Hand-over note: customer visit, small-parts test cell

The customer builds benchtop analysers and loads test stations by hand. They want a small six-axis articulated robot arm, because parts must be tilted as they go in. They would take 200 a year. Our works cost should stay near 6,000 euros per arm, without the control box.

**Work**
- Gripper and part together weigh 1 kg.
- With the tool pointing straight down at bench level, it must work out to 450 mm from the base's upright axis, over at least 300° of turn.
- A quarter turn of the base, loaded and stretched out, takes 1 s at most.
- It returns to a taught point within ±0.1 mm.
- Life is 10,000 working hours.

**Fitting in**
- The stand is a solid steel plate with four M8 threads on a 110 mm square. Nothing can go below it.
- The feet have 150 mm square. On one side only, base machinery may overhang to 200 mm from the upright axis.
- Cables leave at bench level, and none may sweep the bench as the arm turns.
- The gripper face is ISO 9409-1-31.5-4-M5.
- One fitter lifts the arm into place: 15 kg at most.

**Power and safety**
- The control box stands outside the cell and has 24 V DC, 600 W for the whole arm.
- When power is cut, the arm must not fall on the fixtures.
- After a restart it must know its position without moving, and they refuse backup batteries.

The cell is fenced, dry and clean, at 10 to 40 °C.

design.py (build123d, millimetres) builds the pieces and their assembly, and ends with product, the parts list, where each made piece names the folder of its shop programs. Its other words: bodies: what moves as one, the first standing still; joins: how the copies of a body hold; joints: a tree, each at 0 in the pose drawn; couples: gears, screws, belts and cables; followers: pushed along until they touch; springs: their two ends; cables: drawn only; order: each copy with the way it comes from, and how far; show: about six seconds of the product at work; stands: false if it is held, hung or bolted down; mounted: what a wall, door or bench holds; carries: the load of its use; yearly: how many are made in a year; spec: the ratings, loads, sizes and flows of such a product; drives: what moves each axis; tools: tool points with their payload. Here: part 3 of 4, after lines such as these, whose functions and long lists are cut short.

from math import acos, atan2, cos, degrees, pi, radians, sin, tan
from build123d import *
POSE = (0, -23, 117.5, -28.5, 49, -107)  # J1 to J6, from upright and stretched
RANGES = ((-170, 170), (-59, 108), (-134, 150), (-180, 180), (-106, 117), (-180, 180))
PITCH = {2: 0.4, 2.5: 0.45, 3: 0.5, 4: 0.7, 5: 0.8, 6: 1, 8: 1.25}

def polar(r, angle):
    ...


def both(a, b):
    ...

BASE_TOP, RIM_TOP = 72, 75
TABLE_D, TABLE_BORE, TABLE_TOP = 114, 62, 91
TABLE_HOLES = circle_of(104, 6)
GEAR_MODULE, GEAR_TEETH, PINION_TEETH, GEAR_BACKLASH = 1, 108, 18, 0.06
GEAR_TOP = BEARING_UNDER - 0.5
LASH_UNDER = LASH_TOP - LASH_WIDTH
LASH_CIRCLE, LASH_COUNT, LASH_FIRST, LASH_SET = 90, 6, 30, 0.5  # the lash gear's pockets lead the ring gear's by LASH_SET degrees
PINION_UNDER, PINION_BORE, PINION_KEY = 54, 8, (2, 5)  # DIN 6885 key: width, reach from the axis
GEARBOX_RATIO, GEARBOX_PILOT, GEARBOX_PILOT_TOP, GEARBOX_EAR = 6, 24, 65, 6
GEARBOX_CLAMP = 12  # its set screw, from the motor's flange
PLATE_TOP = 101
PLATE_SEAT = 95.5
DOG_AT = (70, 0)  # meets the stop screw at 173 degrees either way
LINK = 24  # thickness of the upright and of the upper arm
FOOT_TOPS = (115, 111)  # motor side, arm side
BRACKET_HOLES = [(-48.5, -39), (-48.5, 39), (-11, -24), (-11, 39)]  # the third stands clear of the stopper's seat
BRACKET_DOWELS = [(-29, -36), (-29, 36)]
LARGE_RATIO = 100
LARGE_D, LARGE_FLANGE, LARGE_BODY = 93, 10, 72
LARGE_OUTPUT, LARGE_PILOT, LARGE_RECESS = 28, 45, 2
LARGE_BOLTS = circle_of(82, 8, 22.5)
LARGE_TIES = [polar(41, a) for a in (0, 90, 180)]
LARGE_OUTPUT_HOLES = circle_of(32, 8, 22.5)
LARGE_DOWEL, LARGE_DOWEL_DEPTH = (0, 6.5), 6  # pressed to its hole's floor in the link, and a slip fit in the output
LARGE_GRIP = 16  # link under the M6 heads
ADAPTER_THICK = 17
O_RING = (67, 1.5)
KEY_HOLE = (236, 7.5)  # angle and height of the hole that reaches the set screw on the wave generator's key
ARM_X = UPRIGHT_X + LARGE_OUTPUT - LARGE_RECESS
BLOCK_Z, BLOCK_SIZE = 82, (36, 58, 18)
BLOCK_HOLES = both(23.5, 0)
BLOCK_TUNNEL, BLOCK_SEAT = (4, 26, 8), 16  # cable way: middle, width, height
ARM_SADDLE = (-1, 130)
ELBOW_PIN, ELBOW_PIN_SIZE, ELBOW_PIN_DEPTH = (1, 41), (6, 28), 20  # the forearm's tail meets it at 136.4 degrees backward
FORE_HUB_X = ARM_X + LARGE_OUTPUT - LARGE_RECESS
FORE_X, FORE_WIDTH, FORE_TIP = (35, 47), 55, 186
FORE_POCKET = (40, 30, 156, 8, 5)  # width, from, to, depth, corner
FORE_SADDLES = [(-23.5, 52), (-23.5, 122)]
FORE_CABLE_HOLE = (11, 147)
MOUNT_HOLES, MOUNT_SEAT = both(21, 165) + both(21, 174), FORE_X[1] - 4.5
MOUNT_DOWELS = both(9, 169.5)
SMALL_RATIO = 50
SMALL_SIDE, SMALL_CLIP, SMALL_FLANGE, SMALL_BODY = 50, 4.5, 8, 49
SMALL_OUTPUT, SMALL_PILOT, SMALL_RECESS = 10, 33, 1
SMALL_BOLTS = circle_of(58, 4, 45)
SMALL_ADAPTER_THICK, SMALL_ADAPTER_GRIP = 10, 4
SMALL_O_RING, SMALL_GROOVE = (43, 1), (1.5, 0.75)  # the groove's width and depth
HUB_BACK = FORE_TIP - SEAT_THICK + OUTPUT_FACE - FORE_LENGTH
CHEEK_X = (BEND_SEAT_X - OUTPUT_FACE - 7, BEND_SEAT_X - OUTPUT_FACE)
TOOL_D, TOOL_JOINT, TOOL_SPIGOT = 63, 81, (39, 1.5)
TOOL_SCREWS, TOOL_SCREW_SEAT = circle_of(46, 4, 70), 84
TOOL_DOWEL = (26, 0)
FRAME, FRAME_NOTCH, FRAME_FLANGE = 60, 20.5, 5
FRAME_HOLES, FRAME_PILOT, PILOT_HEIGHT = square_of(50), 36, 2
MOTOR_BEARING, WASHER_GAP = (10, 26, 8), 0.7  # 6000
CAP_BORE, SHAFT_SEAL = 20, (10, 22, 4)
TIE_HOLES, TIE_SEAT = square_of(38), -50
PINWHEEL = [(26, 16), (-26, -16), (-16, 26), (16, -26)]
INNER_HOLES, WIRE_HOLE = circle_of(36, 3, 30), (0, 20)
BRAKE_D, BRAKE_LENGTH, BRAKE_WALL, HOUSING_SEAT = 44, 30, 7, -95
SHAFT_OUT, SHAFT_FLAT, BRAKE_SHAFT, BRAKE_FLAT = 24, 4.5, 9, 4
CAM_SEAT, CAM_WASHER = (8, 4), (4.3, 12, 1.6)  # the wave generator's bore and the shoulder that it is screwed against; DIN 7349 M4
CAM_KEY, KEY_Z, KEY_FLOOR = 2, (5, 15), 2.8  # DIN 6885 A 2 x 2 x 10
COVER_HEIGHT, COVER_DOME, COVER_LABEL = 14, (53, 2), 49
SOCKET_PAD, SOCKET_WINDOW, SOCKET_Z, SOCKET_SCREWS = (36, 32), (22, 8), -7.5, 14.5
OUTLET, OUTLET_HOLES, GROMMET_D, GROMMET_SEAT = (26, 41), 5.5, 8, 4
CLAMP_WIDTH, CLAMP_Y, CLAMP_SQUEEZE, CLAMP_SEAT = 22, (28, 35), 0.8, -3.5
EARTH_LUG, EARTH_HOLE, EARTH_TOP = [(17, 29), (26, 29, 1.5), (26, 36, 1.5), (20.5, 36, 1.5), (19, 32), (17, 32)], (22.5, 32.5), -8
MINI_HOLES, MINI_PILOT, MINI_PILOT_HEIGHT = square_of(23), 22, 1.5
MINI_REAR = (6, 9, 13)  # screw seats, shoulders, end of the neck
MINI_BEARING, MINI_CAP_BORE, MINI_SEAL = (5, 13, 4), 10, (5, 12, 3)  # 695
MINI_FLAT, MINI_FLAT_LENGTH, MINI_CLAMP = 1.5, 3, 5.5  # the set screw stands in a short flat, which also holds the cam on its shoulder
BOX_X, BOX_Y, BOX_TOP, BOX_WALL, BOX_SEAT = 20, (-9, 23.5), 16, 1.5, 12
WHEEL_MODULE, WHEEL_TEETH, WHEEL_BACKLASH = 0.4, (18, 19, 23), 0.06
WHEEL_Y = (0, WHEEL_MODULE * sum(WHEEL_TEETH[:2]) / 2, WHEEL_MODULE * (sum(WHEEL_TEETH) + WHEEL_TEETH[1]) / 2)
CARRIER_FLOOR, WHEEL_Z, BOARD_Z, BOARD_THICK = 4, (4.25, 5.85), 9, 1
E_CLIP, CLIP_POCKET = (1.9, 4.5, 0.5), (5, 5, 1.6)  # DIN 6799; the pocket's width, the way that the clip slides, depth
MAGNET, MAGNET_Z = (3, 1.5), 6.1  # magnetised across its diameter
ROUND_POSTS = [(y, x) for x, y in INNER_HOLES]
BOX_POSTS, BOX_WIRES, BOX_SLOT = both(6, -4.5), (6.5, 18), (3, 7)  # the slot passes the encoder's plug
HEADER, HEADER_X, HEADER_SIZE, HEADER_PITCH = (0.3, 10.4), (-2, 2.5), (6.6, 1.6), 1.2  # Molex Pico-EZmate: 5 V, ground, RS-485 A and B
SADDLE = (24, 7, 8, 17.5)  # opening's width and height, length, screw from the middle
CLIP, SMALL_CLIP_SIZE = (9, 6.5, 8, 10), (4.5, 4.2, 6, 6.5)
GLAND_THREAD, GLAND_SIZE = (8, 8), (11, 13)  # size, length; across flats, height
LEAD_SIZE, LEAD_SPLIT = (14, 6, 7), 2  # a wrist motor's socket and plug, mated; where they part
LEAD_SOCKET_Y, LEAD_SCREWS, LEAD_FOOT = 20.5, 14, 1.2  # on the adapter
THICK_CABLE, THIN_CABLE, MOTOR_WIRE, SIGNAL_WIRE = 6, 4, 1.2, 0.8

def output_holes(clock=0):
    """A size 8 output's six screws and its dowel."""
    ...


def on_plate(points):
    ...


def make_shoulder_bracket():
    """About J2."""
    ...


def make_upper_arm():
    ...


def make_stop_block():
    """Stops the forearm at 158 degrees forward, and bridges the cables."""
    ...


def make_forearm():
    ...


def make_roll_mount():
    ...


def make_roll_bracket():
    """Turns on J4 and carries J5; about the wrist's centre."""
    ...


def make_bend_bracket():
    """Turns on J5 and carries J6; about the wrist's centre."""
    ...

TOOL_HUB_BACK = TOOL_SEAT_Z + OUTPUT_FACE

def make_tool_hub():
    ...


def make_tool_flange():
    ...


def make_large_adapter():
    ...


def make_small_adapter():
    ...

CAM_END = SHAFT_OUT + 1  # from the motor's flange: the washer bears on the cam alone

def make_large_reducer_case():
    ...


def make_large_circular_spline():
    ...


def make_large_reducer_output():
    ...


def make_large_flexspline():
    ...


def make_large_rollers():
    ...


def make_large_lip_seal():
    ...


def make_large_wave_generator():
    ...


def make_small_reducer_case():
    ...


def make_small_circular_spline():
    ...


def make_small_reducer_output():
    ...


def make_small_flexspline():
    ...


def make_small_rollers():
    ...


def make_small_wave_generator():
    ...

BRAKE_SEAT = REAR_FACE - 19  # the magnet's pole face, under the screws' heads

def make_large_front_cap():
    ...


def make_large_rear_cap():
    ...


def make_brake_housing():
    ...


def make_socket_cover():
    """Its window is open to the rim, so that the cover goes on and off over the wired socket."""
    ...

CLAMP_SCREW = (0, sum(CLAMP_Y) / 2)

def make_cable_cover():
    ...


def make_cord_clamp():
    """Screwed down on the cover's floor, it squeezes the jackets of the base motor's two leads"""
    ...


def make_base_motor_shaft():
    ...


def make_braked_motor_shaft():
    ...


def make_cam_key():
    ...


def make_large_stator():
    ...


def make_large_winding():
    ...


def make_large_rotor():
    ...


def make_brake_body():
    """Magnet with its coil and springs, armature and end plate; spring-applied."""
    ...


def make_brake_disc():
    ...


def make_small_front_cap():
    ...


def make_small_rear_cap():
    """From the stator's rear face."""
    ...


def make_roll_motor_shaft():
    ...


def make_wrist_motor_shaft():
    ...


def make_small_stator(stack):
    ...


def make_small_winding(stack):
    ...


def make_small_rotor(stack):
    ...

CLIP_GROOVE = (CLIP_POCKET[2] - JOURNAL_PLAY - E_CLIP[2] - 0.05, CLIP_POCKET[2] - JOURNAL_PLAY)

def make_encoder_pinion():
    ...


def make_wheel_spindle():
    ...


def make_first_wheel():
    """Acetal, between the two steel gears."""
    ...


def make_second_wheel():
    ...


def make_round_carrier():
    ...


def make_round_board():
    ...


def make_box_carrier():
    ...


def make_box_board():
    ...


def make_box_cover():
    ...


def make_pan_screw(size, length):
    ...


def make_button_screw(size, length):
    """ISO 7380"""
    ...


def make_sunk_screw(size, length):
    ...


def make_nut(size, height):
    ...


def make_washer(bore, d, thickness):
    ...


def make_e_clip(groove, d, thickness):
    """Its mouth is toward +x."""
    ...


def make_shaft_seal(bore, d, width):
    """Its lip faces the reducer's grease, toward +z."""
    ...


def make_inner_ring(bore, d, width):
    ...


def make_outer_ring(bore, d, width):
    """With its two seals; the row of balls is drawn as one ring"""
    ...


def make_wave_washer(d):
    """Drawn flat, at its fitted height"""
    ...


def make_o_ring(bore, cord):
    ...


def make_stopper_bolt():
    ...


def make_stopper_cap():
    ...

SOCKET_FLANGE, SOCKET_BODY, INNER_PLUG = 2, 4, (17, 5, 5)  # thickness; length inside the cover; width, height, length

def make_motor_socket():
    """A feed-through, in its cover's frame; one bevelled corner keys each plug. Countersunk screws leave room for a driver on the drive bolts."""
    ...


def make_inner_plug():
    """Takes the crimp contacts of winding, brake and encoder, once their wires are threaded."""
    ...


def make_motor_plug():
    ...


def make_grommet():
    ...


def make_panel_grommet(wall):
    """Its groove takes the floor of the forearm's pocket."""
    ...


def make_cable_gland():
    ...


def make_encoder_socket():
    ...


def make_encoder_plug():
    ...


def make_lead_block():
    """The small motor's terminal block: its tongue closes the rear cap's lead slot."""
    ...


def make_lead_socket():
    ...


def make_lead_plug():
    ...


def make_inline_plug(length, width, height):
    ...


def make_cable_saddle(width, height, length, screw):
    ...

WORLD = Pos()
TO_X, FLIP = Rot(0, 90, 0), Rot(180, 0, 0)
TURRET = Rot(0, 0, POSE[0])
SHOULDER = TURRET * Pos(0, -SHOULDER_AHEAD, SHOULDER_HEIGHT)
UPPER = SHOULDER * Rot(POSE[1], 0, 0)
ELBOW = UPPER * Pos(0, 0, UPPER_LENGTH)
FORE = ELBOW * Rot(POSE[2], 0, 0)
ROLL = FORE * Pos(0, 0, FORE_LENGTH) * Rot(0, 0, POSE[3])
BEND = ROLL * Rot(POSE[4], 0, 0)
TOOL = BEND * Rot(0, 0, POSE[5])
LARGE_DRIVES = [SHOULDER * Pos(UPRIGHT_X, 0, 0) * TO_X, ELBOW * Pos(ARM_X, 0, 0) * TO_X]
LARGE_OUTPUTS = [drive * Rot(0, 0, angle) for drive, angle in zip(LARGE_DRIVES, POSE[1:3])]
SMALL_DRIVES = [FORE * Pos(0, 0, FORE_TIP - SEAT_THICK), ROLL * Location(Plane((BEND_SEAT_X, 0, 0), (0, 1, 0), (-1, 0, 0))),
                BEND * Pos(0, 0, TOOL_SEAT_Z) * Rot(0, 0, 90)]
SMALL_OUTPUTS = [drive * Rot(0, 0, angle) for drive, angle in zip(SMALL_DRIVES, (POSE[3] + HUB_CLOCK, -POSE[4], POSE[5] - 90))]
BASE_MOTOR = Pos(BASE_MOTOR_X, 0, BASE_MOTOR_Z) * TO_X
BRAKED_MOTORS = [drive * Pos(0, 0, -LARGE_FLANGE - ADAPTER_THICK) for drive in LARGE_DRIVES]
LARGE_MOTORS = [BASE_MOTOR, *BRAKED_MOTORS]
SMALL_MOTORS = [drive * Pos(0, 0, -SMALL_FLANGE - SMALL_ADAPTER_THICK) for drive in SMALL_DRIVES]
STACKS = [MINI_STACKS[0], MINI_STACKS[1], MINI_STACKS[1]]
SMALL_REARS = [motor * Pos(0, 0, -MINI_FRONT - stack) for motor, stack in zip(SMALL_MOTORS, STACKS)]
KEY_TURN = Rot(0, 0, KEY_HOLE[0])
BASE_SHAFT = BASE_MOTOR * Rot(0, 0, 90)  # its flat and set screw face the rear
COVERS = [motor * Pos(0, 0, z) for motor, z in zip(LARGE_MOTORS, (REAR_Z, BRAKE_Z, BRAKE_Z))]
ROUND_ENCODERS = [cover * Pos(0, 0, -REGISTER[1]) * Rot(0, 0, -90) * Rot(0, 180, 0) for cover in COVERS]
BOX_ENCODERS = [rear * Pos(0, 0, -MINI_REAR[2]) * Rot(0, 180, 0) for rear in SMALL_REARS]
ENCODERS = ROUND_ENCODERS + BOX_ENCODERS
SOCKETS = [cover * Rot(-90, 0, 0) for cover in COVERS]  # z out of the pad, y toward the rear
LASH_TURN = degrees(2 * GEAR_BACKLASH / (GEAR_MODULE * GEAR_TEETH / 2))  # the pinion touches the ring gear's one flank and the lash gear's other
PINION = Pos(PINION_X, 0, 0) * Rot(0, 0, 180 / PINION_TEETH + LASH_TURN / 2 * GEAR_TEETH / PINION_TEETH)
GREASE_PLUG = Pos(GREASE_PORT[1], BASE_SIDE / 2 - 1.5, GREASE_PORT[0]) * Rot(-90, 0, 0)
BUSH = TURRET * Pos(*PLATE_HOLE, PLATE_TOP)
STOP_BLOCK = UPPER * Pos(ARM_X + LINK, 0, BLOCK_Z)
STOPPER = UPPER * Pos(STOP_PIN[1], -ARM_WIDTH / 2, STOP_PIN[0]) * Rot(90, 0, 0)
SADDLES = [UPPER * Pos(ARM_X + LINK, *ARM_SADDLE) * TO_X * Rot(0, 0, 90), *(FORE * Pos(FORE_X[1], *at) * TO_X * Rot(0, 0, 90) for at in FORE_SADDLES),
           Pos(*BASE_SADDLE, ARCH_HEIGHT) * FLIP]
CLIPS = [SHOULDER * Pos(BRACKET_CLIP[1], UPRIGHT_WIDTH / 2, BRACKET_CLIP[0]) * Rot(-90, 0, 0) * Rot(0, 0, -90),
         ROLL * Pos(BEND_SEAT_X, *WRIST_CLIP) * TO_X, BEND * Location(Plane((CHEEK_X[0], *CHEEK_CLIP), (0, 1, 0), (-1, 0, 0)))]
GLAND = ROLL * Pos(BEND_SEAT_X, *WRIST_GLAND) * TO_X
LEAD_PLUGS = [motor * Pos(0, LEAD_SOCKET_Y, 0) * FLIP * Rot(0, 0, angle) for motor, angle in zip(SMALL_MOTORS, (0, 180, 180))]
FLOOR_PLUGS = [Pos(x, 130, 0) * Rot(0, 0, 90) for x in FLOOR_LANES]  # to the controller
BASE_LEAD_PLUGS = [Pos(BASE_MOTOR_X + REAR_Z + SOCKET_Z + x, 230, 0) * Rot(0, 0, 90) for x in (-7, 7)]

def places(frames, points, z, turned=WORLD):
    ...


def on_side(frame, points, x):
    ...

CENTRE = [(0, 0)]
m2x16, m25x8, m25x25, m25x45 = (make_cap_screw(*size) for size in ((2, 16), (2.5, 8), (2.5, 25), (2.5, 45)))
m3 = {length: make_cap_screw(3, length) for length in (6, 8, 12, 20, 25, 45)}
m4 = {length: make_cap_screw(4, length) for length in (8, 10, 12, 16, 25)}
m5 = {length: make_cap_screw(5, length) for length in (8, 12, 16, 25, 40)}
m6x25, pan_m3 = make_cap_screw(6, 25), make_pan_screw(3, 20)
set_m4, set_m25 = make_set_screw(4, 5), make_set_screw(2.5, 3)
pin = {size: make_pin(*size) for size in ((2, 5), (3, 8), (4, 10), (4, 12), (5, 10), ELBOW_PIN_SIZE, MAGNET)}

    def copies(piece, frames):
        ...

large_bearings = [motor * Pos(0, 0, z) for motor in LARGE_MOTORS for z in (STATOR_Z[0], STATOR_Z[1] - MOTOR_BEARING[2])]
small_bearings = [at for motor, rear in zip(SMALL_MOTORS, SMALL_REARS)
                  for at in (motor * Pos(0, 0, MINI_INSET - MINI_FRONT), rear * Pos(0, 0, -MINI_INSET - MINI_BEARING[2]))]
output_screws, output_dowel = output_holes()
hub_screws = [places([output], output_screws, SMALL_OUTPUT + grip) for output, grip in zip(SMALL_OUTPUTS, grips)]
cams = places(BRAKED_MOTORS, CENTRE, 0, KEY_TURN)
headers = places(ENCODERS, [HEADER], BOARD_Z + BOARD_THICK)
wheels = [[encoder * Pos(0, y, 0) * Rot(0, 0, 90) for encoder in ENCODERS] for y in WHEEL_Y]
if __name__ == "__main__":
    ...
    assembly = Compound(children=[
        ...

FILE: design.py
        *copies(m5[12], places([TURRET], TABLE_HOLES, PLATE_SEAT)),  # Plate screw
        TURRET * Pos(*DOG_AT, TABLE_TOP) * FLIP * make_nut(5, 4.7),  # Dog nut-1
        TURRET * Pos(*DOG_AT, TABLE_TOP - 4.7) * FLIP * m5[12],  # Dog screw-1
        SHOULDER * make_shoulder_bracket(),  # Shoulder bracket-1
        *copies(pin[4, 10], places([TURRET], on_plate(BRACKET_DOWELS), PLATE_TOP - 5)),  # Bracket dowel
        *copies(m5[16], places([TURRET], on_plate(BRACKET_HOLES[:2]), FOOT_TOPS[0] - 5)),  # Long foot screw
        *copies(m5[12], places([TURRET], on_plate(BRACKET_HOLES[2:]), FOOT_TOPS[1] - 5)),  # Short foot screw

        UPPER * make_upper_arm(),  # Upper arm-1
        STOP_BLOCK * make_stop_block(),  # Stop block-1
        *copies(m4[25], on_side(STOP_BLOCK, BLOCK_HOLES, BLOCK_SEAT)),  # Block screw
        STOPPER * make_stopper_bolt(),  # Stopper bolt-1
        STOPPER * make_stopper_cap(),  # Stopper cap-1
        ELBOW * Pos(ARM_X + LINK - ELBOW_PIN_DEPTH, *ELBOW_PIN) * TO_X * pin[ELBOW_PIN_SIZE],  # Elbow pin-1
        FORE * make_forearm(),  # Forearm-1
        FORE * make_roll_mount(),  # Roll mount-1
        *copies(m4[16], on_side(FORE, MOUNT_HOLES, MOUNT_SEAT)),  # Mount screw
        *copies(pin[3, 8], on_side(FORE, MOUNT_DOWELS, FORE_X[0] - 5)),  # Mount dowel
        ROLL * make_roll_bracket(),  # Roll bracket-1
        BEND * make_bend_bracket(),  # Bend bracket-1
        TOOL * make_tool_hub(),  # Tool hub-1
        TOOL * make_tool_flange(),  # Tool flange-1
        *copies(m4[10], places([TOOL], TOOL_SCREWS, TOOL_SCREW_SEAT)),  # Flange screw
        TOOL * Pos(*TOOL_DOWEL, TOOL_JOINT - 5) * pin[3, 8],  # Flange dowel-1

        *copies(make_large_reducer_case(), LARGE_DRIVES),  # Large reducer case
        *copies(make_large_circular_spline(), LARGE_DRIVES),  # Large circular spline
        *copies(make_large_rollers(), LARGE_DRIVES),  # Large rollers
        *copies(make_large_lip_seal(), LARGE_DRIVES),  # Large lip seal
        *copies(make_large_flexspline(), LARGE_OUTPUTS),  # Large flexspline
        *copies(make_large_reducer_output(), LARGE_OUTPUTS),  # Large reducer output
        *copies(make_large_wave_generator(), places(LARGE_DRIVES, CENTRE, 0, KEY_TURN)),  # Large wave generator
        *copies(make_large_adapter(), BRAKED_MOTORS),  # Large adapter
        *copies(make_o_ring(*O_RING), places(BRAKED_MOTORS, CENTRE, ADAPTER_THICK - 0.57)),  # Adapter O-ring
        *copies(m5[40], places(BRAKED_MOTORS, LARGE_BOLTS, 0, FLIP)),  # Drive bolt
        *copies(m5[25], places(BRAKED_MOTORS, LARGE_TIES, 0, FLIP)),  # Adapter screw
        *copies(m6x25, places(LARGE_OUTPUTS, LARGE_OUTPUT_HOLES, LARGE_OUTPUT + LARGE_GRIP)),  # Link bolt
        *copies(pin[4, 10], places(LARGE_OUTPUTS, [LARGE_DOWEL], LARGE_OUTPUT + LARGE_DOWEL_DEPTH, FLIP)),  # Link dowel
        BASE_SHAFT * Pos(SHAFT_FLAT + 5, 0, GEARBOX_CLAMP) * TO_X * set_m4,  # Shaft set screw-1
        *copies(set_m4, places(cams, [(KEY_FLOOR + CAM_KEY + 5, 0)], KEY_HOLE[1], TO_X)),  # Shaft set screw
        *copies(make_cam_key(), cams),  # Cam key
        *copies(make_washer(*CAM_WASHER), places(cams, CENTRE, CAM_END)),  # Cam washer
        *copies(m4[8], places(cams, CENTRE, CAM_END + CAM_WASHER[2])),  # Cam screw
        *copies(set_m4, places(cams, [(LARGE_D / 2 - 1.5, 0)], KEY_HOLE[1], TO_X) + [GREASE_PLUG]),  # Grease plug

        *copies(make_large_front_cap(), LARGE_MOTORS),  # Large front cap
        *copies(make_large_stator(), LARGE_MOTORS),  # Large stator
        *copies(make_large_winding(), LARGE_MOTORS),  # Large winding
        *copies(make_large_rotor(), LARGE_MOTORS),  # Large rotor
        *copies(make_large_rear_cap(), LARGE_MOTORS),  # Large rear cap
        BASE_SHAFT * make_base_motor_shaft(),  # Base motor shaft-1
        *copies(make_braked_motor_shaft(), cams),  # Braked motor shaft
        *copies(make_shaft_seal(*SHAFT_SEAL), places(BRAKED_MOTORS, CENTRE, PILOT_HEIGHT - SHAFT_SEAL[2])),  # Large shaft seal
        *copies(make_inner_ring(*MOTOR_BEARING), large_bearings),  # Large bearing inner ring
        *copies(make_outer_ring(*MOTOR_BEARING), large_bearings),  # Large bearing outer ring
        *copies(make_wave_washer(MOTOR_BEARING[1]), places(large_bearings[1::2], CENTRE, -WASHER_GAP)),  # Large wave washer
        *copies(m3[45], places(LARGE_MOTORS, TIE_HOLES, TIE_SEAT, FLIP)),  # Large tie screw
        *copies(m4[12], places(LARGE_MOTORS, FRAME_HOLES, -FRAME_FLANGE, FLIP)),  # Large motor screw
        *copies(make_brake_body(), BRAKED_MOTORS),  # Brake body
        *copies(make_brake_disc(), cams),  # Brake disc
        *copies(m3[25], places(BRAKED_MOTORS, INNER_HOLES, BRAKE_SEAT, FLIP)),  # Brake screw
        *copies(make_brake_housing(), BRAKED_MOTORS),  # Brake housing
        *copies(m3[45], places(BRAKED_MOTORS, PINWHEEL[2:], HOUSING_SEAT, FLIP)),  # Housing screw
        COVERS[0] * make_cable_cover(),  # Cable cover-1
        *copies(make_socket_cover(), COVERS[1:]),  # Socket cover
        *copies(pan_m3, places(COVERS[:1], PINWHEEL, -COVER_HEIGHT, FLIP) + places(COVERS[1:], PINWHEEL[:2], -COVER_HEIGHT, FLIP)),  # Cover screw
        *copies(make_grommet(), places(SOCKETS[:1], both(OUTLET_HOLES, -SOCKET_Z), OUTLET[1])),  # Grommet
        COVERS[0] * make_cord_clamp(),  # Cord clamp-1
        COVERS[0] * Pos(*CLAMP_SCREW, CLAMP_SEAT) * m25x8,  # Clamp screw-1
        *copies(make_motor_socket(), COVERS[1:]),  # Motor socket
        *copies(make_inner_plug(), COVERS[1:]),  # Inner plug
        *copies(make_sunk_screw(2.5, 6), places(SOCKETS[1:], both(SOCKET_SCREWS, -SOCKET_Z), SOCKET_PAD[1] + SOCKET_FLANGE)),  # Socket screw
        *copies(make_pan_screw(3, 6), places(COVERS[1:], [EARTH_HOLE], EARTH_TOP, FLIP)),  # Earth screw
        *copies(make_motor_plug(), COVERS[1:]),  # Motor plug

        *copies(make_small_reducer_case(), SMALL_DRIVES),  # Small reducer case
        *copies(make_small_circular_spline(), SMALL_DRIVES),  # Small circular spline
        *copies(make_small_rollers(), SMALL_DRIVES),  # Small rollers
        *copies(make_small_flexspline(), SMALL_OUTPUTS),  # Small flexspline
        *copies(make_small_reducer_output(), SMALL_OUTPUTS),  # Small reducer output
        *copies(make_small_wave_generator(), SMALL_DRIVES),  # Small wave generator
        *[motor * Pos(MINI_FLAT + 3, 0, MINI_CLAMP) * TO_X * set_m25 for motor in SMALL_MOTORS],  # Small set screw
        *copies(make_small_adapter(), SMALL_MOTORS),  # Small adapter
        *copies(make_o_ring(*SMALL_O_RING), places(SMALL_MOTORS, CENTRE, SMALL_ADAPTER_THICK - SMALL_GROOVE[1] / 2)),  # Wrist O-ring
        *copies(m3[25], places(SMALL_MOTORS, SMALL_BOLTS, 0, FLIP)),  # Wrist drive screw
        *copies(m25x8, places(SMALL_MOTORS, MINI_HOLES, SMALL_ADAPTER_GRIP)),  # Small motor screw
        *copies(m3[12], hub_screws[0]),  # Roll screw
        *copies(m3[8], hub_screws[1] + hub_screws[2]),  # Hub screw
        *copies(pin[2, 5], places(SMALL_OUTPUTS, [output_dowel], SMALL_OUTPUT - 3)),  # Hub dowel

        *copies(make_small_front_cap(), SMALL_MOTORS),  # Small front cap
        *copies(make_shaft_seal(*MINI_SEAL), places(SMALL_MOTORS, CENTRE, MINI_PILOT_HEIGHT - MINI_SEAL[2])),  # Small shaft seal
        *copies(make_small_rear_cap(), SMALL_REARS),  # Small rear cap
        SMALL_MOTORS[0] * make_small_stator(STACKS[0]),  # Roll stator-1
        SMALL_MOTORS[0] * make_small_winding(STACKS[0]),  # Roll winding-1
        SMALL_MOTORS[0] * make_small_rotor(STACKS[0]),  # Roll rotor-1
        SMALL_MOTORS[0] * make_roll_motor_shaft(),  # Roll motor shaft-1
        *copies(m25x45, places(SMALL_REARS[:1], MINI_HOLES, -MINI_REAR[0], FLIP)),  # Roll tie screw
        *copies(make_small_stator(STACKS[1]), SMALL_MOTORS[1:]),  # Wrist stator
        *copies(make_small_winding(STACKS[1]), SMALL_MOTORS[1:]),  # Wrist winding
        *copies(make_small_rotor(STACKS[1]), SMALL_MOTORS[1:]),  # Wrist rotor
        *copies(make_wrist_motor_shaft(), SMALL_MOTORS[1:]),  # Wrist motor shaft
        *copies(m25x25, places(SMALL_REARS[1:], MINI_HOLES, -MINI_REAR[0], FLIP)),  # Wrist tie screw
        *copies(make_inner_ring(*MINI_BEARING), small_bearings),  # Small bearing inner ring
        *copies(make_outer_ring(*MINI_BEARING), small_bearings),  # Small bearing outer ring
        *copies(make_wave_washer(MINI_BEARING[1]), places(small_bearings[1::2], CENTRE, -WASHER_GAP)),  # Small wave washer
        *copies(make_lead_block(), SMALL_REARS),  # Lead block

        *copies(make_encoder_pinion(), wheels[0]),  # Encoder pinion
        *copies(make_wheel_spindle(), wheels[1]),  # Wheel spindle
        *copies(make_first_wheel(), wheels[1]),  # First wheel
        *copies(make_second_wheel(), wheels[2]),  # Second wheel
        *copies(make_e_clip(*E_CLIP), places(ENCODERS, [(0, y) for y in WHEEL_Y[1:]], CLIP_GROOVE[0])),  # Wheel clip
        *copies(pin[MAGNET], places(ENCODERS, [(0, y) for y in WHEEL_Y], MAGNET_Z)),  # Encoder magnet
        *copies(make_encoder_socket(), headers),  # Encoder socket
        *copies(make_encoder_plug(), headers),  # Encoder plug
        *copies(make_round_carrier(), ROUND_ENCODERS),  # Round carrier
        *copies(make_round_board(), places(ROUND_ENCODERS, CENTRE, BOARD_Z)),  # Round board
        *copies(make_button_screw(3, 16), places(ROUND_ENCODERS, ROUND_POSTS, BOARD_Z + BOARD_THICK)),  # Board screw
        *copies(make_box_carrier(), BOX_ENCODERS),  # Box carrier
        *copies(make_box_board(), places(BOX_ENCODERS, CENTRE, BOARD_Z)),  # Box board
        *copies(make_box_cover(), BOX_ENCODERS),  # Box cover
        *copies(m2x16, places(BOX_ENCODERS, BOX_POSTS, BOX_SEAT)),  # Box screw

        *copies(make_cable_saddle(*SADDLE), SADDLES),  # Cable saddle
        CLIPS[0] * make_cable_saddle(*CLIP),  # Cable clip-1
        *copies(make_cable_saddle(*SMALL_CLIP_SIZE), CLIPS[1:]),  # Wrist clip
        *copies(m3[6], places(SADDLES + CLIPS, CENTRE, 1.5)),  # Saddle screw
        FORE * Pos(FORE_X[1], *FORE_CABLE_HOLE) * TO_X * make_panel_grommet(FORE_X[1] - FORE_X[0] - FORE_POCKET[3]),  # Panel grommet-1
        GLAND * make_cable_gland(),  # Cable gland-1
        *copies(make_lead_socket(), LEAD_PLUGS),  # Lead socket
        *copies(make_pan_screw(2, 5), places(LEAD_PLUGS, both(LEAD_SCREWS, 0), LEAD_FOOT)),  # Connector screw
        *copies(make_lead_plug(), LEAD_PLUGS),  # Lead plug
        *copies(make_inline_plug(22, 10, 10), FLOOR_PLUGS + BASE_LEAD_PLUGS),  # Driver plug
    ])


# ================================================================ the product
def of(name, index=0, count=1):
    """The copies in the index-th set of count."""
    return [f"{name}-{index * count + i + 1}" for i in range(count)]


def each(names, index=0):
    """Copies from "Name" or ("Name", count), all of the index-th set."""
    return [copy for name in names for copy in (of(name, index) if isinstance(name, str) else of(name[0], index, name[1]))]


def spot(frame, point=(0, 0, 0)):
    return [round(v, 3) for v in (frame * Pos(*point)).position]


def way(frame, direction):
    return [round(v, 6) for v in (frame * Pos(*direction)).position - frame.position]


UP, DOWN, RIGHT, LEFT, BACK = (0, 0, 1), (0, 0, -1), (1, 0, 0), (-1, 0, 0), (0, 1, 0)
AXES = ["base", "shoulder", "elbow", "roll", "bend", "tool"]
LINKS = ["stand", "turret", "upper arm", "forearm", "roll link", "bend link", "flange"]
MOTORS = LARGE_MOTORS + SMALL_MOTORS
JOINT_FRAMES = [(TURRET * Pos(0, 0, BASE_TOP), UP), (SHOULDER * Pos(ARM_X, 0, 0), RIGHT), (ELBOW * Pos(FORE_HUB_X, 0, 0), RIGHT),
                (ROLL * Pos(0, 0, HUB_BACK), UP), (BEND * Pos(CHEEK_X[1], 0, 0), RIGHT), (TOOL * Pos(0, 0, TOOL_HUB_BACK), UP)]

ALUMINIUM, SHAFT_STEEL, GEAR_STEEL = "aluminium 6061-T6", "stainless steel 303", "case-hardening steel 16MnCr5"
BLACK, STEEL = "#232325 paint", "stainless steel"
MADE = {
    "Base housing": ("aluminium A356", "#34343d paint"), "Table": (ALUMINIUM, BLACK), "Bearing retainer": ("mild steel S235", "blackened steel"),
    **{name: (GEAR_STEEL, "steel") for name in ("Ring gear", "Base pinion")}, "Lash gear": ("alloy steel 42CrMo4", "steel"),
    "Lash spring": ("spring steel", "steel"),
    **{name: (ALUMINIUM, "aluminium")
       for name in ("Stop bar", "Turntable plate", "Shoulder bracket", "Upper arm", "Stop block", "Forearm", "Roll mount", "Roll bracket", "Bend bracket",
                    "Tool hub", "Tool flange", "Large adapter", "Small adapter", "Large front cap", "Large rear cap", "Brake housing", "Small front cap",
                    "Small rear cap")},
    **{name: (ALUMINIUM, BLACK) for name in ("Cable cover", "Socket cover")},
    **{name: (SHAFT_STEEL, STEEL) for name in ("Base motor shaft", "Braked motor shaft", "Roll motor shaft", "Wrist motor shaft")},
    **{name: ("stainless steel 430", STEEL) for name in ("Encoder pinion", "Wheel spindle", "Second wheel")}, "First wheel": ("acetal (POM)", "white plastic"),
    **{name: ("acetal (POM)", "black plastic") for name in ("Round carrier", "Box carrier")},
    **{name: ("PA12", "black plastic") for name in ("Box cover", "Cord clamp")},
    **{name: ("FR4", "green plastic") for name in ("Round board", "Box board")},
}
STANDARD = {
    "ISO4762 M2x16": ["Box screw"], "ISO4762 M2.5x8": ["Small motor screw", "Clamp screw"], "ISO4762 M2.5x25": ["Wrist tie screw"],
    "ISO4762 M2.5x45": ["Roll tie screw"], "ISO4762 M3x6": ["Saddle screw"], "ISO4762 M3x8": ["Bar screw", "Hub screw"], "ISO4762 M3x12": ["Roll screw"],
    "ISO4762 M3x20": ["Retainer screw"], "ISO4762 M3x25": ["Wrist drive screw", "Brake screw"], "ISO4762 M3x45": ["Large tie screw", "Housing screw"],
    "ISO4762 M4x8": ["Cam screw"], "ISO4762 M4x10": ["Flange screw"], "ISO4762 M4x12": ["Large motor screw"], "ISO4762 M4x16": ["Mount screw"],
    "ISO4762 M4x25": ["Block screw"], "ISO4762 M5x8": ["Stop screw"], "ISO4762 M5x12": ["Plate screw", "Dog screw", "Short foot screw"],
    "ISO4762 M5x16": ["Long foot screw", "Gearbox screw"], "ISO4762 M5x25": ["Adapter screw"], "ISO4762 M5x40": ["Drive bolt"], "ISO4762 M6x25": ["Link bolt"],
    "ISO7045 M2x5": ["Connector screw"], "ISO7045 M3x6": ["Earth screw"], "ISO7045 M3x20": ["Cover screw"], "ISO10642 M2.5x6": ["Socket screw"],
    "ISO7380 M3x16": ["Board screw"], "ISO7380 M4x10": ["Pinion screw"], "ISO7380 M4x12": ["Gear screw"],
    "ISO4026 M4x5": ["Shaft set screw", "Grease plug"], "ISO4026 M2.5x3": ["Small set screw"],
    "ISO4035 M5": ["Stop nut"], "ISO4032 M5": ["Dog nut"], "ISO7089 M4": ["Pinion washer"], "DIN6799 1.9": ["Wheel clip"],
    "ISO2338 2x5": ["Hub dowel"], "ISO2338 3x8": ["Mount dowel", "Flange dowel", "Retainer dowel"], "ISO2338 4x10": ["Bracket dowel", "Link dowel"],
    "ISO2338 4x12": ["Gear dowel"], "ISO2338 5x10": ["Table dowel"], "ISO2338 6x28": ["Elbow pin"],
    "BEARING 6000": ["Large bearing inner ring", "Large bearing outer ring"], "BEARING 695": ["Small bearing inner ring", "Small bearing outer ring"],
    "MAGNET 3x1.5": ["Encoder magnet"],
}
UNITS = {  # name: {piece: (grams, finish)}
    "crossed-roller bearing 100 x 116 x 8, sealed": {"Table bearing outer ring": (75, "steel"), "Table bearing inner ring": (65, "steel"),
                                                     "Table bearing rollers": (20, "steel")},
    "right-angle hypoid gearbox 6:1, 60 mm frame, backlash 2 arcmin": {"Gearbox case": (400, "aluminium"), "Gearbox input": (35, "steel"),
                                                                       "Gearbox output": (155, "steel")},
    "strain wave reducer unit size 20, 100:1, with crossed-roller bearing": {"Large reducer case": (345, "aluminium"), "Large circular spline": (120, "steel"),
                                                                             "Large rollers": (25, "steel"), "Large lip seal": (3, "black rubber"),
                                                                             "Large flexspline": (35, "steel"), "Large reducer output": (205, "steel"),
                                                                             "Large wave generator": (105, "steel")},
    "strain wave reducer unit size 8, 50:1, with crossed-roller bearing": {"Small reducer case": (80, "aluminium"), "Small circular spline": (15, "steel"),
                                                                           "Small rollers": (2.4, "steel"), "Small flexspline": (4, "steel"),
                                                                           "Small reducer output": (55, "steel"), "Small wave generator": (9, "steel")},
    "frameless hybrid stepper motor 60 mm, 24 V 3.5 A, 1 N m": {"Large stator": (340, "#303032 paint"), "Large winding": (49, "copper"),
                                                                "Large rotor": (115, "steel")},
    "frameless hybrid stepper motor 28 mm long stack, 24 V 1.5 A, 0.19 N m": {"Roll stator": (95, "#303032 paint"), "Roll winding": (22, "copper"),
                                                                              "Roll rotor": (34, "steel")},
    "frameless hybrid stepper motor 28 mm short stack, 24 V 1.5 A, 0.095 N m": {"Wrist stator": (41, "#303032 paint"), "Wrist winding": (11, "copper"),
                                                                                "Wrist rotor": (13, "steel")},
    "spring-applied brake 24 V 6 W, 0.5 N m": {"Brake body": (225, "blackened steel"), "Brake disc": (20, "steel")},
    "stopper bolt M5 with urethane cap": {"Stopper bolt": (4, STEEL), "Stopper cap": (0.2, "black rubber")},
    "keyed locking connector, 10 poles, 5 A": {"Motor socket": (4, "#7a1418 plastic"), "Motor plug": (4, "black plastic"), "Inner plug": (1, "white plastic")},
    "keyed wire-to-board connector, 4 poles, pitch 1.2, 2 A": {"Encoder socket": (0.05, "black plastic"), "Encoder plug": (0.05, "white plastic")},
    "single-turn retaining ring for a 70 mm shaft": {"Lash ring": (7, "steel")},
    "parallel key DIN 6885 A 2 x 2 x 10": {"Cam key": (0.3, "steel")},
    "thick washer DIN 7349 M4": {"Cam washer": (1.2, STEEL)},
    "rotary shaft seal 10 x 22 x 4, NBR": {"Large shaft seal": (1.2, "black rubber")},
    "rotary shaft seal 5 x 12 x 3, NBR": {"Small shaft seal": (0.3, "black rubber")},
    "wave washer 21 x 25.7, free height 2": {"Large wave washer": (0.5, "steel")},
    "wave washer 10.4 x 12.7, free height 1.5": {"Small wave washer": (0.1, "steel")},
    "cable grommet 8 x 6, NBR": {"Grommet": (0.3, "black rubber")},
    "grooved cable grommet 8 x 4 for a 4 mm wall, NBR": {"Panel grommet": (0.4, "black rubber")},
    "nylon snap bush 32 x 26 for a 10 mm wall": {"Cable bush": (4.3, "black plastic")},
    "nylon cable gland M8 for 3 to 5 mm": {"Cable gland": (1.3, "black plastic")},
    "motor terminal block, 4 poles, 2 A": {"Lead block": (0.7, "black plastic")},
    "keyed locking in-line connector, 8 poles, 2 A": {"Lead socket": (0.5, "black plastic"), "Lead plug": (0.3, "black plastic")},
    "keyed driver plug, 10 poles, 5 A": {"Driver plug": (3, "black plastic")},
    "nylon cable saddle 24 x 7": {"Cable saddle": (0.6, "black plastic")},
    "nylon cable clip 9 x 6.5": {"Cable clip": (0.4, "black plastic")},
    "nylon cable clip 4.5 x 4.2": {"Wrist clip": (0.2, "black plastic")},
}


def threads(points, size, start, end):
    return [{"male": False, "d": size, "pitch": PITCH[size], "from": [x, y, start], "to": [x, y, end]} for x, y in points]


def cross_thread(size, z, start, end):
    return [{"male": False, "d": size, "pitch": PITCH[size], "from": [start, 0, z], "to": [end, 0, z]}]


pieces = {name: {"folder": name.lower().replace(" ", "_"), "material": material, "finish": finish} for name, (material, finish) in MADE.items()}
pieces |= {name: {"bought": size, "finish": STEEL} for size, names in STANDARD.items() for name in names}
pieces |= {name: {"bought": unit, "grams": grams, "finish": finish} for unit, parts in UNITS.items() for name, (grams, finish) in parts.items()}
pieces["Adapter O-ring"] = {"bought": "ORING 67x1.5", "material": "rubber NBR"}
pieces["Wrist O-ring"] = {"bought": "ORING 43x1", "material": "rubber NBR"}
pieces["Wheel clip"]["flexible"] = pieces["Lash ring"]["flexible"] = True
pieces["Grease plug"]["finish"] = "blackened steel"
for name in ("Grommet", "Panel grommet", "Large lip seal", "Large shaft seal", "Small shaft seal"):
    pieces[name]["material"] = "rubber NBR"
pieces["Cable bush"]["material"] = pieces["Cable gland"]["material"] = "PA6"
pieces["Turntable plate"]["threads"] = threads(on_plate(BRACKET_HOLES) + [DOG_AT], 5, TABLE_TOP, PLATE_TOP)
pieces["Gearbox case"]["threads"] = threads(FRAME_HOLES, 4, 0, 8)
pieces["Gearbox output"]["threads"] = threads([(0, 0)], 4, GEAR_TOP, GEAR_TOP - 11)
pieces["Gearbox input"]["threads"] = cross_thread(4, GEARBOX_CLAMP, 10, SHAFT_FLAT)
pieces["Large reducer case"]["threads"] = threads(LARGE_TIES, 5, -LARGE_FLANGE, 0)
pieces["Large reducer output"]["threads"] = threads(LARGE_OUTPUT_HOLES, 6, LARGE_OUTPUT, LARGE_OUTPUT - 11)
pieces["Large wave generator"]["threads"] = cross_thread(4, KEY_HOLE[1] - LARGE_FLANGE - ADAPTER_THICK, 10, KEY_FLOOR + CAM_KEY)
pieces["Small reducer output"]["threads"] = threads(output_holes()[0], 3, SMALL_OUTPUT, SMALL_OUTPUT - 6.5)
pieces["Small wave generator"]["threads"] = cross_thread(2.5, MINI_CLAMP - SMALL_FLANGE - SMALL_ADAPTER_THICK, 5.5, MINI_FLAT)
for name, (size, length) in (("Stopper bolt", (5, 7)), ("Cable gland", GLAND_THREAD)):
    pieces[name]["threads"] = [{"male": True, "d": size, "pitch": PITCH[size], "from": [0, 0, 0], "to": [0, 0, -length]}]

bodies = {link: [] for link in LINKS}
joints = [{"name": name, "type": "hinge", "on": LINKS[i], "moves": LINKS[i + 1], "at": spot(frame), "axis": way(frame, axis),
           "range": [limit - POSE[i] for limit in RANGES[i]]}
          for i, (name, (frame, axis)) in enumerate(zip(AXES, JOINT_FRAMES))]
# Every screw has thread locker; the grease plugs and the faces under the arm's motors have liquid sealant. Neither is listed as a join
joins, couples, drives = [], [], []
# Rated and peak N m, and top speed in degrees a second. A stepper's torque falls with speed; these torques hold at low speed
RATINGS = [(20, 24, 300), (52, 80, 100), (52, 80, 100), (1.8, 3.3, 300), (1.8, 3.3, 300), (1.8, 3.3, 300)]


def put(copies, frame=WORLD, side=UP, travel=60):
    return {"put": copies, "from": way(frame, side), "travel": travel}


def sideways(copies, frame, points, lift):
    """Screws that come in along y, beside the motor, and then go down their holes."""
    return [{"put": [copy], "path": [way(frame, (0, 0, -lift)), way(frame, (0, 50 if y > 1 else -50, 0))]} for copy, (_, y) in zip(copies, points)]


def group(name, steps, frame, side, travel=60):
    """Built aside, then brought in."""
    return [{"group": name, "steps": steps}, put(["@" + name], frame, side, travel)]


def spins(name, on, frame, copies):
    bodies[name] = copies
    joints.append({"name": name, "type": "hinge", "on": on, "moves": name, "at": spot(frame), "axis": way(frame, UP)})

def encoder_steps(axis):
    """The carrier with its two wheels, the pinion and the board: lists their bodies, joins and gearing, and gives their steps of assembly."""
    name, link, frame = AXES[axis], LINKS[axis], ENCODERS[axis]
    pinion, axle, first, second, socket, plug = each(["Encoder pinion", "Wheel spindle", "First wheel", "Second wheel", "Encoder socket", "Encoder plug"], axis)
    magnets, clips = of("Encoder magnet", axis, 3), of("Wheel clip", axis, 2)
    carrier, board = each(["Round carrier", "Round board"] if axis < 3 else ["Box carrier", "Box board"], axis % 3)
    train = [{"put": [carrier]}, *group(f"{name} first wheel", [{"put": [axle]}, put([first], frame, DOWN, 10)], frame, UP, 15), put([second], frame, UP, 15),
             {"put": clips, "path": [way(frame, (-CLIP_POCKET[1], 0, 0)), way(frame, (0, 0, -10))]}]
    joins.extend([[first, axle, "press"], [clips[0], axle, "snap"], [clips[1], second, "snap"], [socket, board, "solder"],
                  *([magnet, cup, "glue"] for magnet, cup in zip(magnets, (pinion, axle, second)))])
    bodies[f"{name} rotor"] += [pinion, magnets[0]]
    bodies[link] += [carrier, board, socket, plug]
    spins(f"{name} first wheel", link, frame * Pos(0, WHEEL_Y[1], CARRIER_FLOOR / 2), [first, axle, magnets[1], clips[0]])
    spins(f"{name} second wheel", link, frame * Pos(0, WHEEL_Y[2], CARRIER_FLOOR / 2), [second, magnets[2], clips[1]])
    couples.extend([{"follows": f"{name} first wheel", "drive": f"{name} rotor", "ratio": WHEEL_TEETH[0] / WHEEL_TEETH[1], "between": [first, pinion]},
                    {"follows": f"{name} second wheel", "drive": f"{name} first wheel", "ratio": -WHEEL_TEETH[1] / WHEEL_TEETH[2], "between": [second, first]}])
    return [*group(f"{name} wheel train", train, frame, UP, 20), put([pinion], frame, UP, 20), put(magnets, frame, UP, 10),
            *group(f"{name} board", [{"put": [board]}, put([socket], frame, UP, 10)], frame, UP, 20), put([plug], frame, UP, 10)]


def motor(axis):
    """One motor with its brake and encoder: lists its bodies and joins, and gives its steps of assembly."""
    name, link, frame = AXES[axis], LINKS[axis], MOTORS[axis]
    large, k = axis < 3, axis % 3
    size = "Large" if large else "Small"
    kit, n = ("Large", k) if large else ("Roll", 0) if k == 0 else ("Wrist", k - 1)
    stack, coils, cups = each([f"{kit} stator", f"{kit} winding", f"{kit} rotor"], n)
    shaft = ["Base motor shaft-1", *of("Braked motor shaft", 0, 2), "Roll motor shaft-1", *of("Wrist motor shaft", 0, 2)][axis]
    inner, outer = (of(f"{size} bearing {part} ring", k, 2) for part in ("inner", "outer"))
    front, rear, washer = each([f"{size} front cap", f"{size} rear cap", f"{size} wave washer"], k)

    turning = [shaft, cups, *inner]
    steps = [{"put": [front]}, put([stack, coils], frame, DOWN),
             *group(f"{name} rotor",
                    [{"put": [shaft]}, put([cups], frame, UP, 80), put([inner[0], outer[0]], frame, UP), put([inner[1], outer[1]], frame, DOWN, 90)], frame,
                    DOWN, 90),
             put([washer], frame, DOWN, 80), put([rear], frame, DOWN, 90), put(of(f"{kit} tie screw", n, 4), frame, DOWN)]
    if axis in (1, 2):
        turning += of("Brake disc", k - 1)
        steps += [put(each(["Brake body", "Brake disc"], k - 1), frame, DOWN), put(of("Brake screw", k - 1, 3), frame, DOWN),
                  put(of("Brake housing", k - 1), frame, DOWN), put(of("Housing screw", k - 1, 2), frame, DOWN)]
    if axis == 0:
        cover = [{"put": ["Cable cover-1"]}, put(of("Grommet", 0, 2), frame, BACK, 15), put(["Cord clamp-1"], frame, UP, 15), put(["Clamp screw-1"], frame, UP, 15)]
        closing = [put(of("Board screw", k, 3), frame, DOWN, 30), *group("cable cover", cover, frame, DOWN, 30), put(of("Cover screw", 0, 4), frame, DOWN, 30)]
        joins.extend([grommet, "Cable cover-1", "press"] for grommet in of("Grommet", 0, 2))
    elif large:
        wired = [{"put": of("Inner plug", k - 1)}, put(of("Motor socket", k - 1), frame, BACK, 15)]
        closing = [put(of("Board screw", k, 3), frame, DOWN, 30), *group(f"{name} socket", wired, frame, DOWN, 30),
                   *(put(copies, frame, DOWN, 30) for copies in (of("Socket cover", k - 1), of("Cover screw", k + 1, 2), of("Earth screw", k - 1))),
                   put(of("Socket screw", k - 1, 2), frame, BACK, 15)]
    else:
        closing = [put(of("Box cover", k), frame, DOWN, 20), put(of("Box screw", k, 2), frame, DOWN, 20), put(of("Lead block", k), frame, BACK, 10)]
        joins.append([*of("Lead block", k), rear, "glue"])
    if axis:  # the seal goes in last: through its seat a sleeve backs the front bearing's inner ring while the encoder's pinion is pressed on
        seal = of(f"{size} shaft seal", k - large)
        closing += [put(seal, frame, UP, 30)]
        joins.append([*seal, front, "press"])
    joins.extend([[cups, shaft, "glue"], [inner[0], shaft, "press"], [inner[1], shaft, "press"], [*of("Encoder pinion", axis), shaft, "press"]])
    spins(f"{name} rotor", link, frame, turning)
    bodies[link] += [copy for copy in named(steps + closing) if copy not in turning]
    drives.append({"joint": name, "by": [stack, cups], **dict(zip(("rated", "peak", "speed"), RATINGS[axis])), "brake": axis in (1, 2)})
    return steps + encoder_steps(axis) + closing


def named(steps):
    return [copy for step in steps for copy in (named(step["steps"]) if "group" in step else step["put"]) if copy[0] != "@"]


def base_steps():
    bearing, springs = each(["Table bearing outer ring", "Table bearing rollers", "Table bearing inner ring"]), of("Lash spring", 0, LASH_COUNT)
    gearing = [["Gear dowel-1"], ["Ring gear-1"], of("Gear screw", 0, 6), springs, ["Lash gear-1"], ["Lash ring-1"]]
    table = [{"put": ["Table-1"]}, *(put(copies, WORLD, DOWN) for copies in (["Bearing retainer-1"], bearing, *gearing))]
    gearbox = [{"put": each(["Gearbox case", "Gearbox input", "Gearbox output"])}, put(["Base pinion-1"]), put(["Pinion washer-1"]), put(["Pinion screw-1"])]
    steps = [{"put": ["Base housing-1"]}, put(["Retainer dowel-1"]), *group("table", table, WORLD, UP), put(of("Retainer screw", 0, 8), WORLD, DOWN),
             *group("gearbox", gearbox, WORLD, DOWN, 70), put(of("Gearbox screw", 0, 4), WORLD, DOWN), put(["Grease plug-3"], GREASE_PLUG, UP, 15),
             *group("base motor", motor(0), BASE_MOTOR, DOWN), put(of("Large motor screw", 0, 4), BASE_MOTOR, DOWN, 90),
             put(["Shaft set screw-1"], BASE_SHAFT, RIGHT, 40),
             *(put(copies) for copies in (["Stop bar-1"], of("Bar screw", 0, 2), ["Stop nut-1"], ["Stop screw-1"]))]
    plate = [{"put": ["Turntable plate-1"]}, put(["Dog nut-1"], WORLD, DOWN), put(["Dog screw-1"], WORLD, DOWN), put(of("Bracket dowel", 0, 2)),
             put(["Cable bush-1"])]
    turret = [put(of("Table dowel", 0, 2)), *group("plate", plate, WORLD, UP), put(of("Plate screw", 0, 6)), put(["Shoulder bracket-1"]),
              put(each([("Long foot screw", 2), ("Short foot screw", 2)]), travel=120)]
    bodies["turret"] += named(turret) + ["Table-1", bearing[2]] + [copy for copies in gearing for copy in copies if copy != "Lash gear-1"]
    bodies["base rotor"] += ["Gearbox input-1", "Shaft set screw-1"]
    spins("base pinion", "stand", PINION * Pos(0, 0, PINION_UNDER), ["Base pinion-1", "Gearbox output-1", "Pinion washer-1", "Pinion screw-1"])
    spins("lash gear", "turret", TURRET * Pos(0, 0, LASH_UNDER), ["Lash gear-1"])
    joints[-1]["range"] = [-LASH_TURN, LASH_TURN]
    couples[:0] = [{"follows": "base pinion", "drive": "base", "ratio": -GEAR_TEETH / PINION_TEETH, "between": ["Base pinion-1", "Ring gear-1"]},
                   {"follows": "base rotor", "drive": "base pinion", "ratio": GEARBOX_RATIO, "between": ["Gearbox input-1", "Gearbox output-1"], "unit": True}]
    joins.extend([[bearing[2], "Table-1", "press"], ["Gear dowel-1", "Table-1", "press"], ["Lash ring-1", "Table-1", "snap"],
                  ["Retainer dowel-1", "Base housing-1", "press"], ["Base pinion-1", "Gearbox output-1", "press"], ["Cable bush-1", "Turntable plate-1", "snap"],
                  *([dowel, "Table-1", "press"] for dowel in of("Table dowel", 0, 2)),
                  *([dowel, "Turntable plate-1", "press"] for dowel in of("Bracket dowel", 0, 2))])
    return steps + turret


def large_joint(k, arm, fittings):
    """J2 or J3: the reducer, its motor on the adapter, and the next link, which takes its dowel on the bench."""
    axis, frame = k + 1, LARGE_DRIVES[k]
    name = AXES[axis]
    fixed = each(["Large reducer case", "Large circular spline", "Large rollers", "Large lip seal"], k)
    output = each(["Large flexspline", "Large reducer output"], k)
    adapter, plug, o_ring, key = each(["Large adapter", "Grease plug", "Adapter O-ring", "Cam key"], k)
    cam, washer, end_screw = each(["Large wave generator", "Cam washer", "Cam screw"], k)
    screws, set_screw = of("Large motor screw", axis, 4), of("Shaft set screw", axis)
    drive = motor(axis) + [put([key], frame * KEY_TURN, RIGHT, 15), put([adapter], frame), put(screws, frame, DOWN, 130),
                           *group(f"{name} cam", [{"put": [cam]}, put(set_screw, frame * KEY_TURN, RIGHT, 15)], frame, UP),
                           put([washer], frame), put([end_screw], frame), put([plug], frame * KEY_TURN, RIGHT, 15), put([o_ring], frame)]
    ties, bolts, dowel = of("Adapter screw", k, 3), of("Drive bolt", k, 8), of("Link dowel", k)
    link = [*group(LINKS[axis + 1], [{"put": [arm]}, put(dowel, frame, DOWN), *fittings], frame, UP), put(of("Link bolt", k, 8), frame)]
    bodies[LINKS[axis]] += fixed + [adapter, plug, o_ring] + screws + ties + bolts + of("Motor plug", k)
    bodies[LINKS[axis + 1]] += output + named(link)
    bodies[f"{name} rotor"] += [key, cam, washer, end_screw, *set_screw]
    joins.extend([[*dowel, arm, "press"], [key, *of("Braked motor shaft", k), "press"]])
    couples.insert(0, {"follows": f"{name} rotor", "drive": name, "ratio": -LARGE_RATIO, "between": [cam, output[0]], "unit": True})
    return [put(fixed + output, frame, DOWN), *group(f"{name} drive", drive, frame, DOWN), *sideways(ties, frame, LARGE_TIES, 30),
            *sideways(bolts, frame, LARGE_BOLTS, 45), *link]


def small_joint(k, link, screws):
    """J4, J5 or J6: the reducer, its motor on the adapter, and the next link."""
    axis, frame = k + 3, SMALL_DRIVES[k]
    name = AXES[axis]
    fixed, output = each(["Small reducer case", "Small circular spline", "Small rollers"], k), each(["Small flexspline", "Small reducer output"], k)
    adapter, cam, set_screw = each(["Small adapter", "Small wave generator", "Small set screw"], k)
    socket, o_ring, dowel = each(["Lead socket", "Wrist O-ring", "Hub dowel"], k)
    motor_screws, socket_screws, bolts = of("Small motor screw", k, 4), of("Connector screw", k, 2), of("Wrist drive screw", k, 4)
    drive = motor(axis) + [put([cam], frame, UP, 20), put([set_screw], frame, RIGHT, 20), put([adapter], frame, UP, 20), put(motor_screws, frame, UP, 20),
                           put([socket], frame, BACK, 20), put(socket_screws, frame, DOWN, 20), put([o_ring], frame, UP, 20)]
    bodies[LINKS[axis]] += fixed + [adapter, socket, o_ring] + motor_screws + socket_screws + bolts + of("Lead plug", k)
    bodies[LINKS[axis + 1]] += output + [dowel, link] + screws
    bodies[f"{name} rotor"] += [cam, set_screw]
    joins.append([dowel, output[1], "press"])
    couples.insert(0, {"follows": f"{name} rotor", "drive": name, "ratio": SMALL_RATIO * (1 if name == "bend" else -1), "between": [cam, output[0]],
                       "unit": True})
    seating = group(f"{name} drive", drive, frame, DOWN, 25)
    if name == "tool":  # it comes in along J5's axis, between the wrist's brackets
        seating[1] = {"put": seating[1]["put"], "path": [way(frame, (0, 0, -15)), way(BEND, (-80, 0, 0))]}
    screwing = sideways(bolts, frame, SMALL_BOLTS, 27) if k < 2 else sideways(bolts[1:] + bolts[:1], frame * Rot(0, 0, 90), SMALL_BOLTS, 27)
    return [put(fixed + output, frame, DOWN, 25), *seating, *screwing, put([dowel], frame, UP, 15), put([link], frame, UP, 15), put(screws, frame, UP, 20)]


def saddle(k):
    frame = (SADDLES + CLIPS)[k]
    return [put([each([("Cable saddle", 4), "Cable clip", ("Wrist clip", 2)])[k]], frame, UP, 20), put(of("Saddle screw", k), frame, UP, 20)]


roll_steps = saddle(5) + [put(["Cable gland-1"], GLAND, UP, 20)]
flange_steps = [put(copies, TOOL, UP, 20) for copies in (["Flange dowel-1"], ["Tool flange-1"], of("Flange screw", 0, 4))]
order = base_steps() + saddle(3) + saddle(4)
order += large_joint(0, "Upper arm-1", [put(["Stop block-1"], UPPER, RIGHT), put(of("Block screw", 0, 2), UPPER, RIGHT),
                                        put(["Elbow pin-1"], UPPER, RIGHT), put(["Stopper bolt-1", "Stopper cap-1"], STOPPER), *saddle(0)])
order += large_joint(1, "Forearm-1", [*group("roll mount", [{"put": ["Roll mount-1"]}, put(of("Mount dowel", 0, 2), FORE, RIGHT)], FORE, LEFT),
                                      put(of("Mount screw", 0, 4), FORE, RIGHT), put(["Panel grommet-1"], FORE, RIGHT), *saddle(1), *saddle(2)])
order += small_joint(0, "Roll bracket-1", of("Roll screw", 0, 6)) + roll_steps
order += small_joint(1, "Bend bracket-1", of("Hub screw", 0, 6)) + saddle(6)
order += small_joint(2, "Tool hub-1", of("Hub screw", 1, 6))
order += flange_steps + [put(of("Motor plug", k), BRAKED_MOTORS[k], BACK, 20) for k in range(2)] + [put(of("Driver plug", 0, 7), travel=15)]
order += [{"put": of("Lead plug", k), "path": [way(LEAD_PLUGS[k], (4, 0, 0)), way(SMALL_MOTORS[k], (0, 40, 0))]} for k in range(3)]
for link, steps in (("turret", saddle(4)), ("roll link", roll_steps), ("bend link", saddle(6)), ("flange", flange_steps)):
    bodies[link] += named(steps)
joins += [["Stopper cap-1", "Stopper bolt-1", "glue"], ["Flange dowel-1", "Tool hub-1", "press"], ["Elbow pin-1", "Upper arm-1", "press"],
          ["Panel grommet-1", "Forearm-1", "snap"], *([dowel, "Roll mount-1", "press"] for dowel in of("Mount dowel", 0, 2))]

# Supply: the control box (left out) takes 24 V, 25 A. Its stop button and gate switch work a safety relay with delayed contacts (stop category 1):
#   the drivers brake every axis to rest under power, J1 from full speed in 0.3 s; after 0.5 s the motor and brake rails open. Whenever the motor rail is
#   off, a relay's resting contacts short J1's phases, which has no brake. The controller slows each axis before its limit; the stops are for moves by hand.
#   Motor rail 24 V: six drivers, each behind its own fuse; 3.5 A a phase in 0.35 mm2 cores for J1 to J3, 1.5 A in 0.14 mm2 for J4 to J6.
#   Brake rail 24 V, 0.25 A each, from drivers 2 and 3. Encoder rail 5 V, 0.1 A each, from its driver, with an RS-485 pair; it stays on at a stop.
# J1: the motor by Driver plug-6 and the encoder by Driver plug-7, through the cover's grommets and cord clamp; the phase cores are crimped to the winding's.
# J2, J3: motor, brake and encoder share one cable, from Driver plug-1 and -2 to Motor plug-1 and -2. The earth screws take the user's own lead.
# J4, J5, J6: motor and encoder share one cable, from Driver plug-3, -4 and -5 to Lead plug-1, -2 and -3.
# The arm's cables coil up through the hollow table and follow the far side of the links
# The leads to the box are 3 m long and drawn short, and the cable ties that grip them at each saddle are left off
FORWARD = (0, -1, 0)
PHASE_COLOURS, SIGNAL_COLOURS = ("#1c3f9e", "#d8641c", "#b01c1c", "black"), ("white", "#5a2a8c", "#6b4226", "#7a2450")
ARM_LANES, FORE_LANES = (14, 7, 2, -3), (2, -5, -10)  # J3 to J6 under the stop block, J4 to J6 on the forearm
# J1 winds and unwinds a loose coil, from 1.7 to 2.6 turns, and so bends the cables without wringing them
COIL_ANGLES, COIL_PITCH = range(180, 901, 90), 14
RISERS = [  # J2 to J6: place in the base saddle, the coil's radius and first height, the point and heading out of the coil, and place in the bush
    ((-9, 3.3), (26, 35), ((-1, -22, 71), (10, 2, 2)), (4, -8.5)), ((-2.4, 3.3), (23, 27), ((5, -20, 63), (9, 3, 2)), (8, -2)),
    ((2.7, 2.2), (20, 35), ((0, -14, 72), (6, 3, 7)), (-2, 2)), ((5.7, 4.8), (18, 25.5), ((7, -12, 62), (7, 5, 4)), (4.5, 7)),
    ((8.8, 2.2), (17, 31.5), ((3, -13, 67), (8, 4, 5)), (2.5, 3))]
SHOULDER_LOOPS = [((76, 61, -8), (2, -2, 9)), ((55, 72, -8), (5, -6, 6)), ((64, 68, -9), (2, -6, 8)), ((67, 59, -8), (1, -4, 9))]  # J3 to J6: crest, heading


def through(body, frame, *points):
    return [[body, spot(frame, point), way(frame, Vector(direction).normalized())] for point, direction in points]


def cable(d, colour, *runs):
    return {"d": d, "finish": f"{colour} rubber", "through": [point for run in runs for point in run]}


def base_lead(k):
    x, plug = OUTLET_HOLES * (2 * k - 1), BASE_LEAD_PLUGS[k]
    return cable(THICK_CABLE, "black",
                 through("stand", COVERS[0], *(((x, y, SOCKET_Z), BACK) for y in (CLAMP_Y[0], OUTLET[1] + 2)),
                         *(((0.7 * x, y, SOCKET_Z), BACK) for y in (85, 130))), through("stand", plug, ((-11, 0, 5), RIGHT)))


def riser(k):
    """From a driver plug, under the saddle in the rear arch, and in a coil up through the hollow table to the bush."""
    (lane, drop), (r, first), leaving, (x, y) = RISERS[k]
    coil = [((*polar(r, angle), first + COIL_PITCH * (angle - COIL_ANGLES[0]) / 360), (*polar(2 * pi * r, angle + 90), COIL_PITCH)) for angle in COIL_ANGLES]
    return (through("stand", FLOOR_PLUGS[k], ((-11, 0, 5), LEFT)) + through("stand", SADDLES[3], *(((SADDLE[3] + lane, v, drop), BACK) for v in (-4, 4)))
            + through("stand", WORLD, *coil, leaving) + through("turret", BUSH, ((x, y, -4), UP)))


def upper_run(k, d):
    """A 200 mm loop beside the shoulder, whose ends are at most about 150 mm apart; then under the stop block and the saddle."""
    x, y, half = ARM_X + LINK + d / 2 + 0.4, ARM_LANES[k] - 1.5, BLOCK_SIZE[2] / 2
    slack = through("turret", SHOULDER, SHOULDER_LOOPS[k])
    under_saddle = (((x, y + ARM_SADDLE[0] + 13, ARM_SADDLE[1] + z), UP) for z in (-4, 4))
    return slack + through("upper arm", UPPER, *(((x, y, BLOCK_Z + z), UP) for z in (-half, half)), *under_saddle)


def to_plug(k):
    return through(LINKS[k + 1], COVERS[k + 1], ((0, SOCKET_PAD[1] + 7, SOCKET_Z + 12), DOWN))


def fore_run(k, saddle):
    return through("forearm", FORE, *(((FORE_X[1] + THIN_CABLE / 2 + 0.4, FORE_LANES[k], FORE_SADDLES[saddle][1] + z), UP) for z in (-4, 4)))


def wrist_run(k):
    """Up the upper arm, across where the forearm never swings, and in a loop over the elbow's axis to the forearm's first saddle."""
    loop = ((37, 30 - 5 * k, -81), (0.75, 0.4, 0.5)), ((59 + 2 * k, 60 - 5 * k, -38), (0.1, 0.1, 1)), ((62 + 2 * k, 18, 17 - 4.5 * k), (0, -1, 0.1))
    return riser(k + 2) + upper_run(k + 1, THIN_CABLE) + through("upper arm", ELBOW, *loop) + fore_run(k, 0)


def roll_loop(k):
    """A loop of over 240 mm, which wraps half round the wrist either way."""
    y = FORE_LANES[k]
    loop = (((71, y - 8, 144), (0.9, -0.3, -0.1)), ((130, y - 29, 134), (0.9, -0.3, 0.3)), ((139, y - 32, 174), (-0.5, 0.2, 0.8)))
    return wrist_run(k) + fore_run(k, 1) + through("forearm", FORE, *loop)


def in_clip(k, size, d):
    _, _, length, screw = size
    return through(("turret", "roll link", "bend link")[k], CLIPS[k], *(((screw, v, d / 2 + 0.2), FORWARD) for v in (length / 2, -length / 2)))


def to_lead_plug(k):
    return through(LINKS[k + 3], LEAD_PLUGS[k], ((LEAD_SIZE[0] / 2, 0, LEAD_SIZE[2] - 2), LEFT))


def from_header(i):
    return (HEADER[0] + HEADER_X[1], HEADER[1] + HEADER_PITCH * (i - 1.5), BOARD_Z + BOARD_THICK + HEADER_SIZE[1] - SIGNAL_WIRE + 0.1), RIGHT
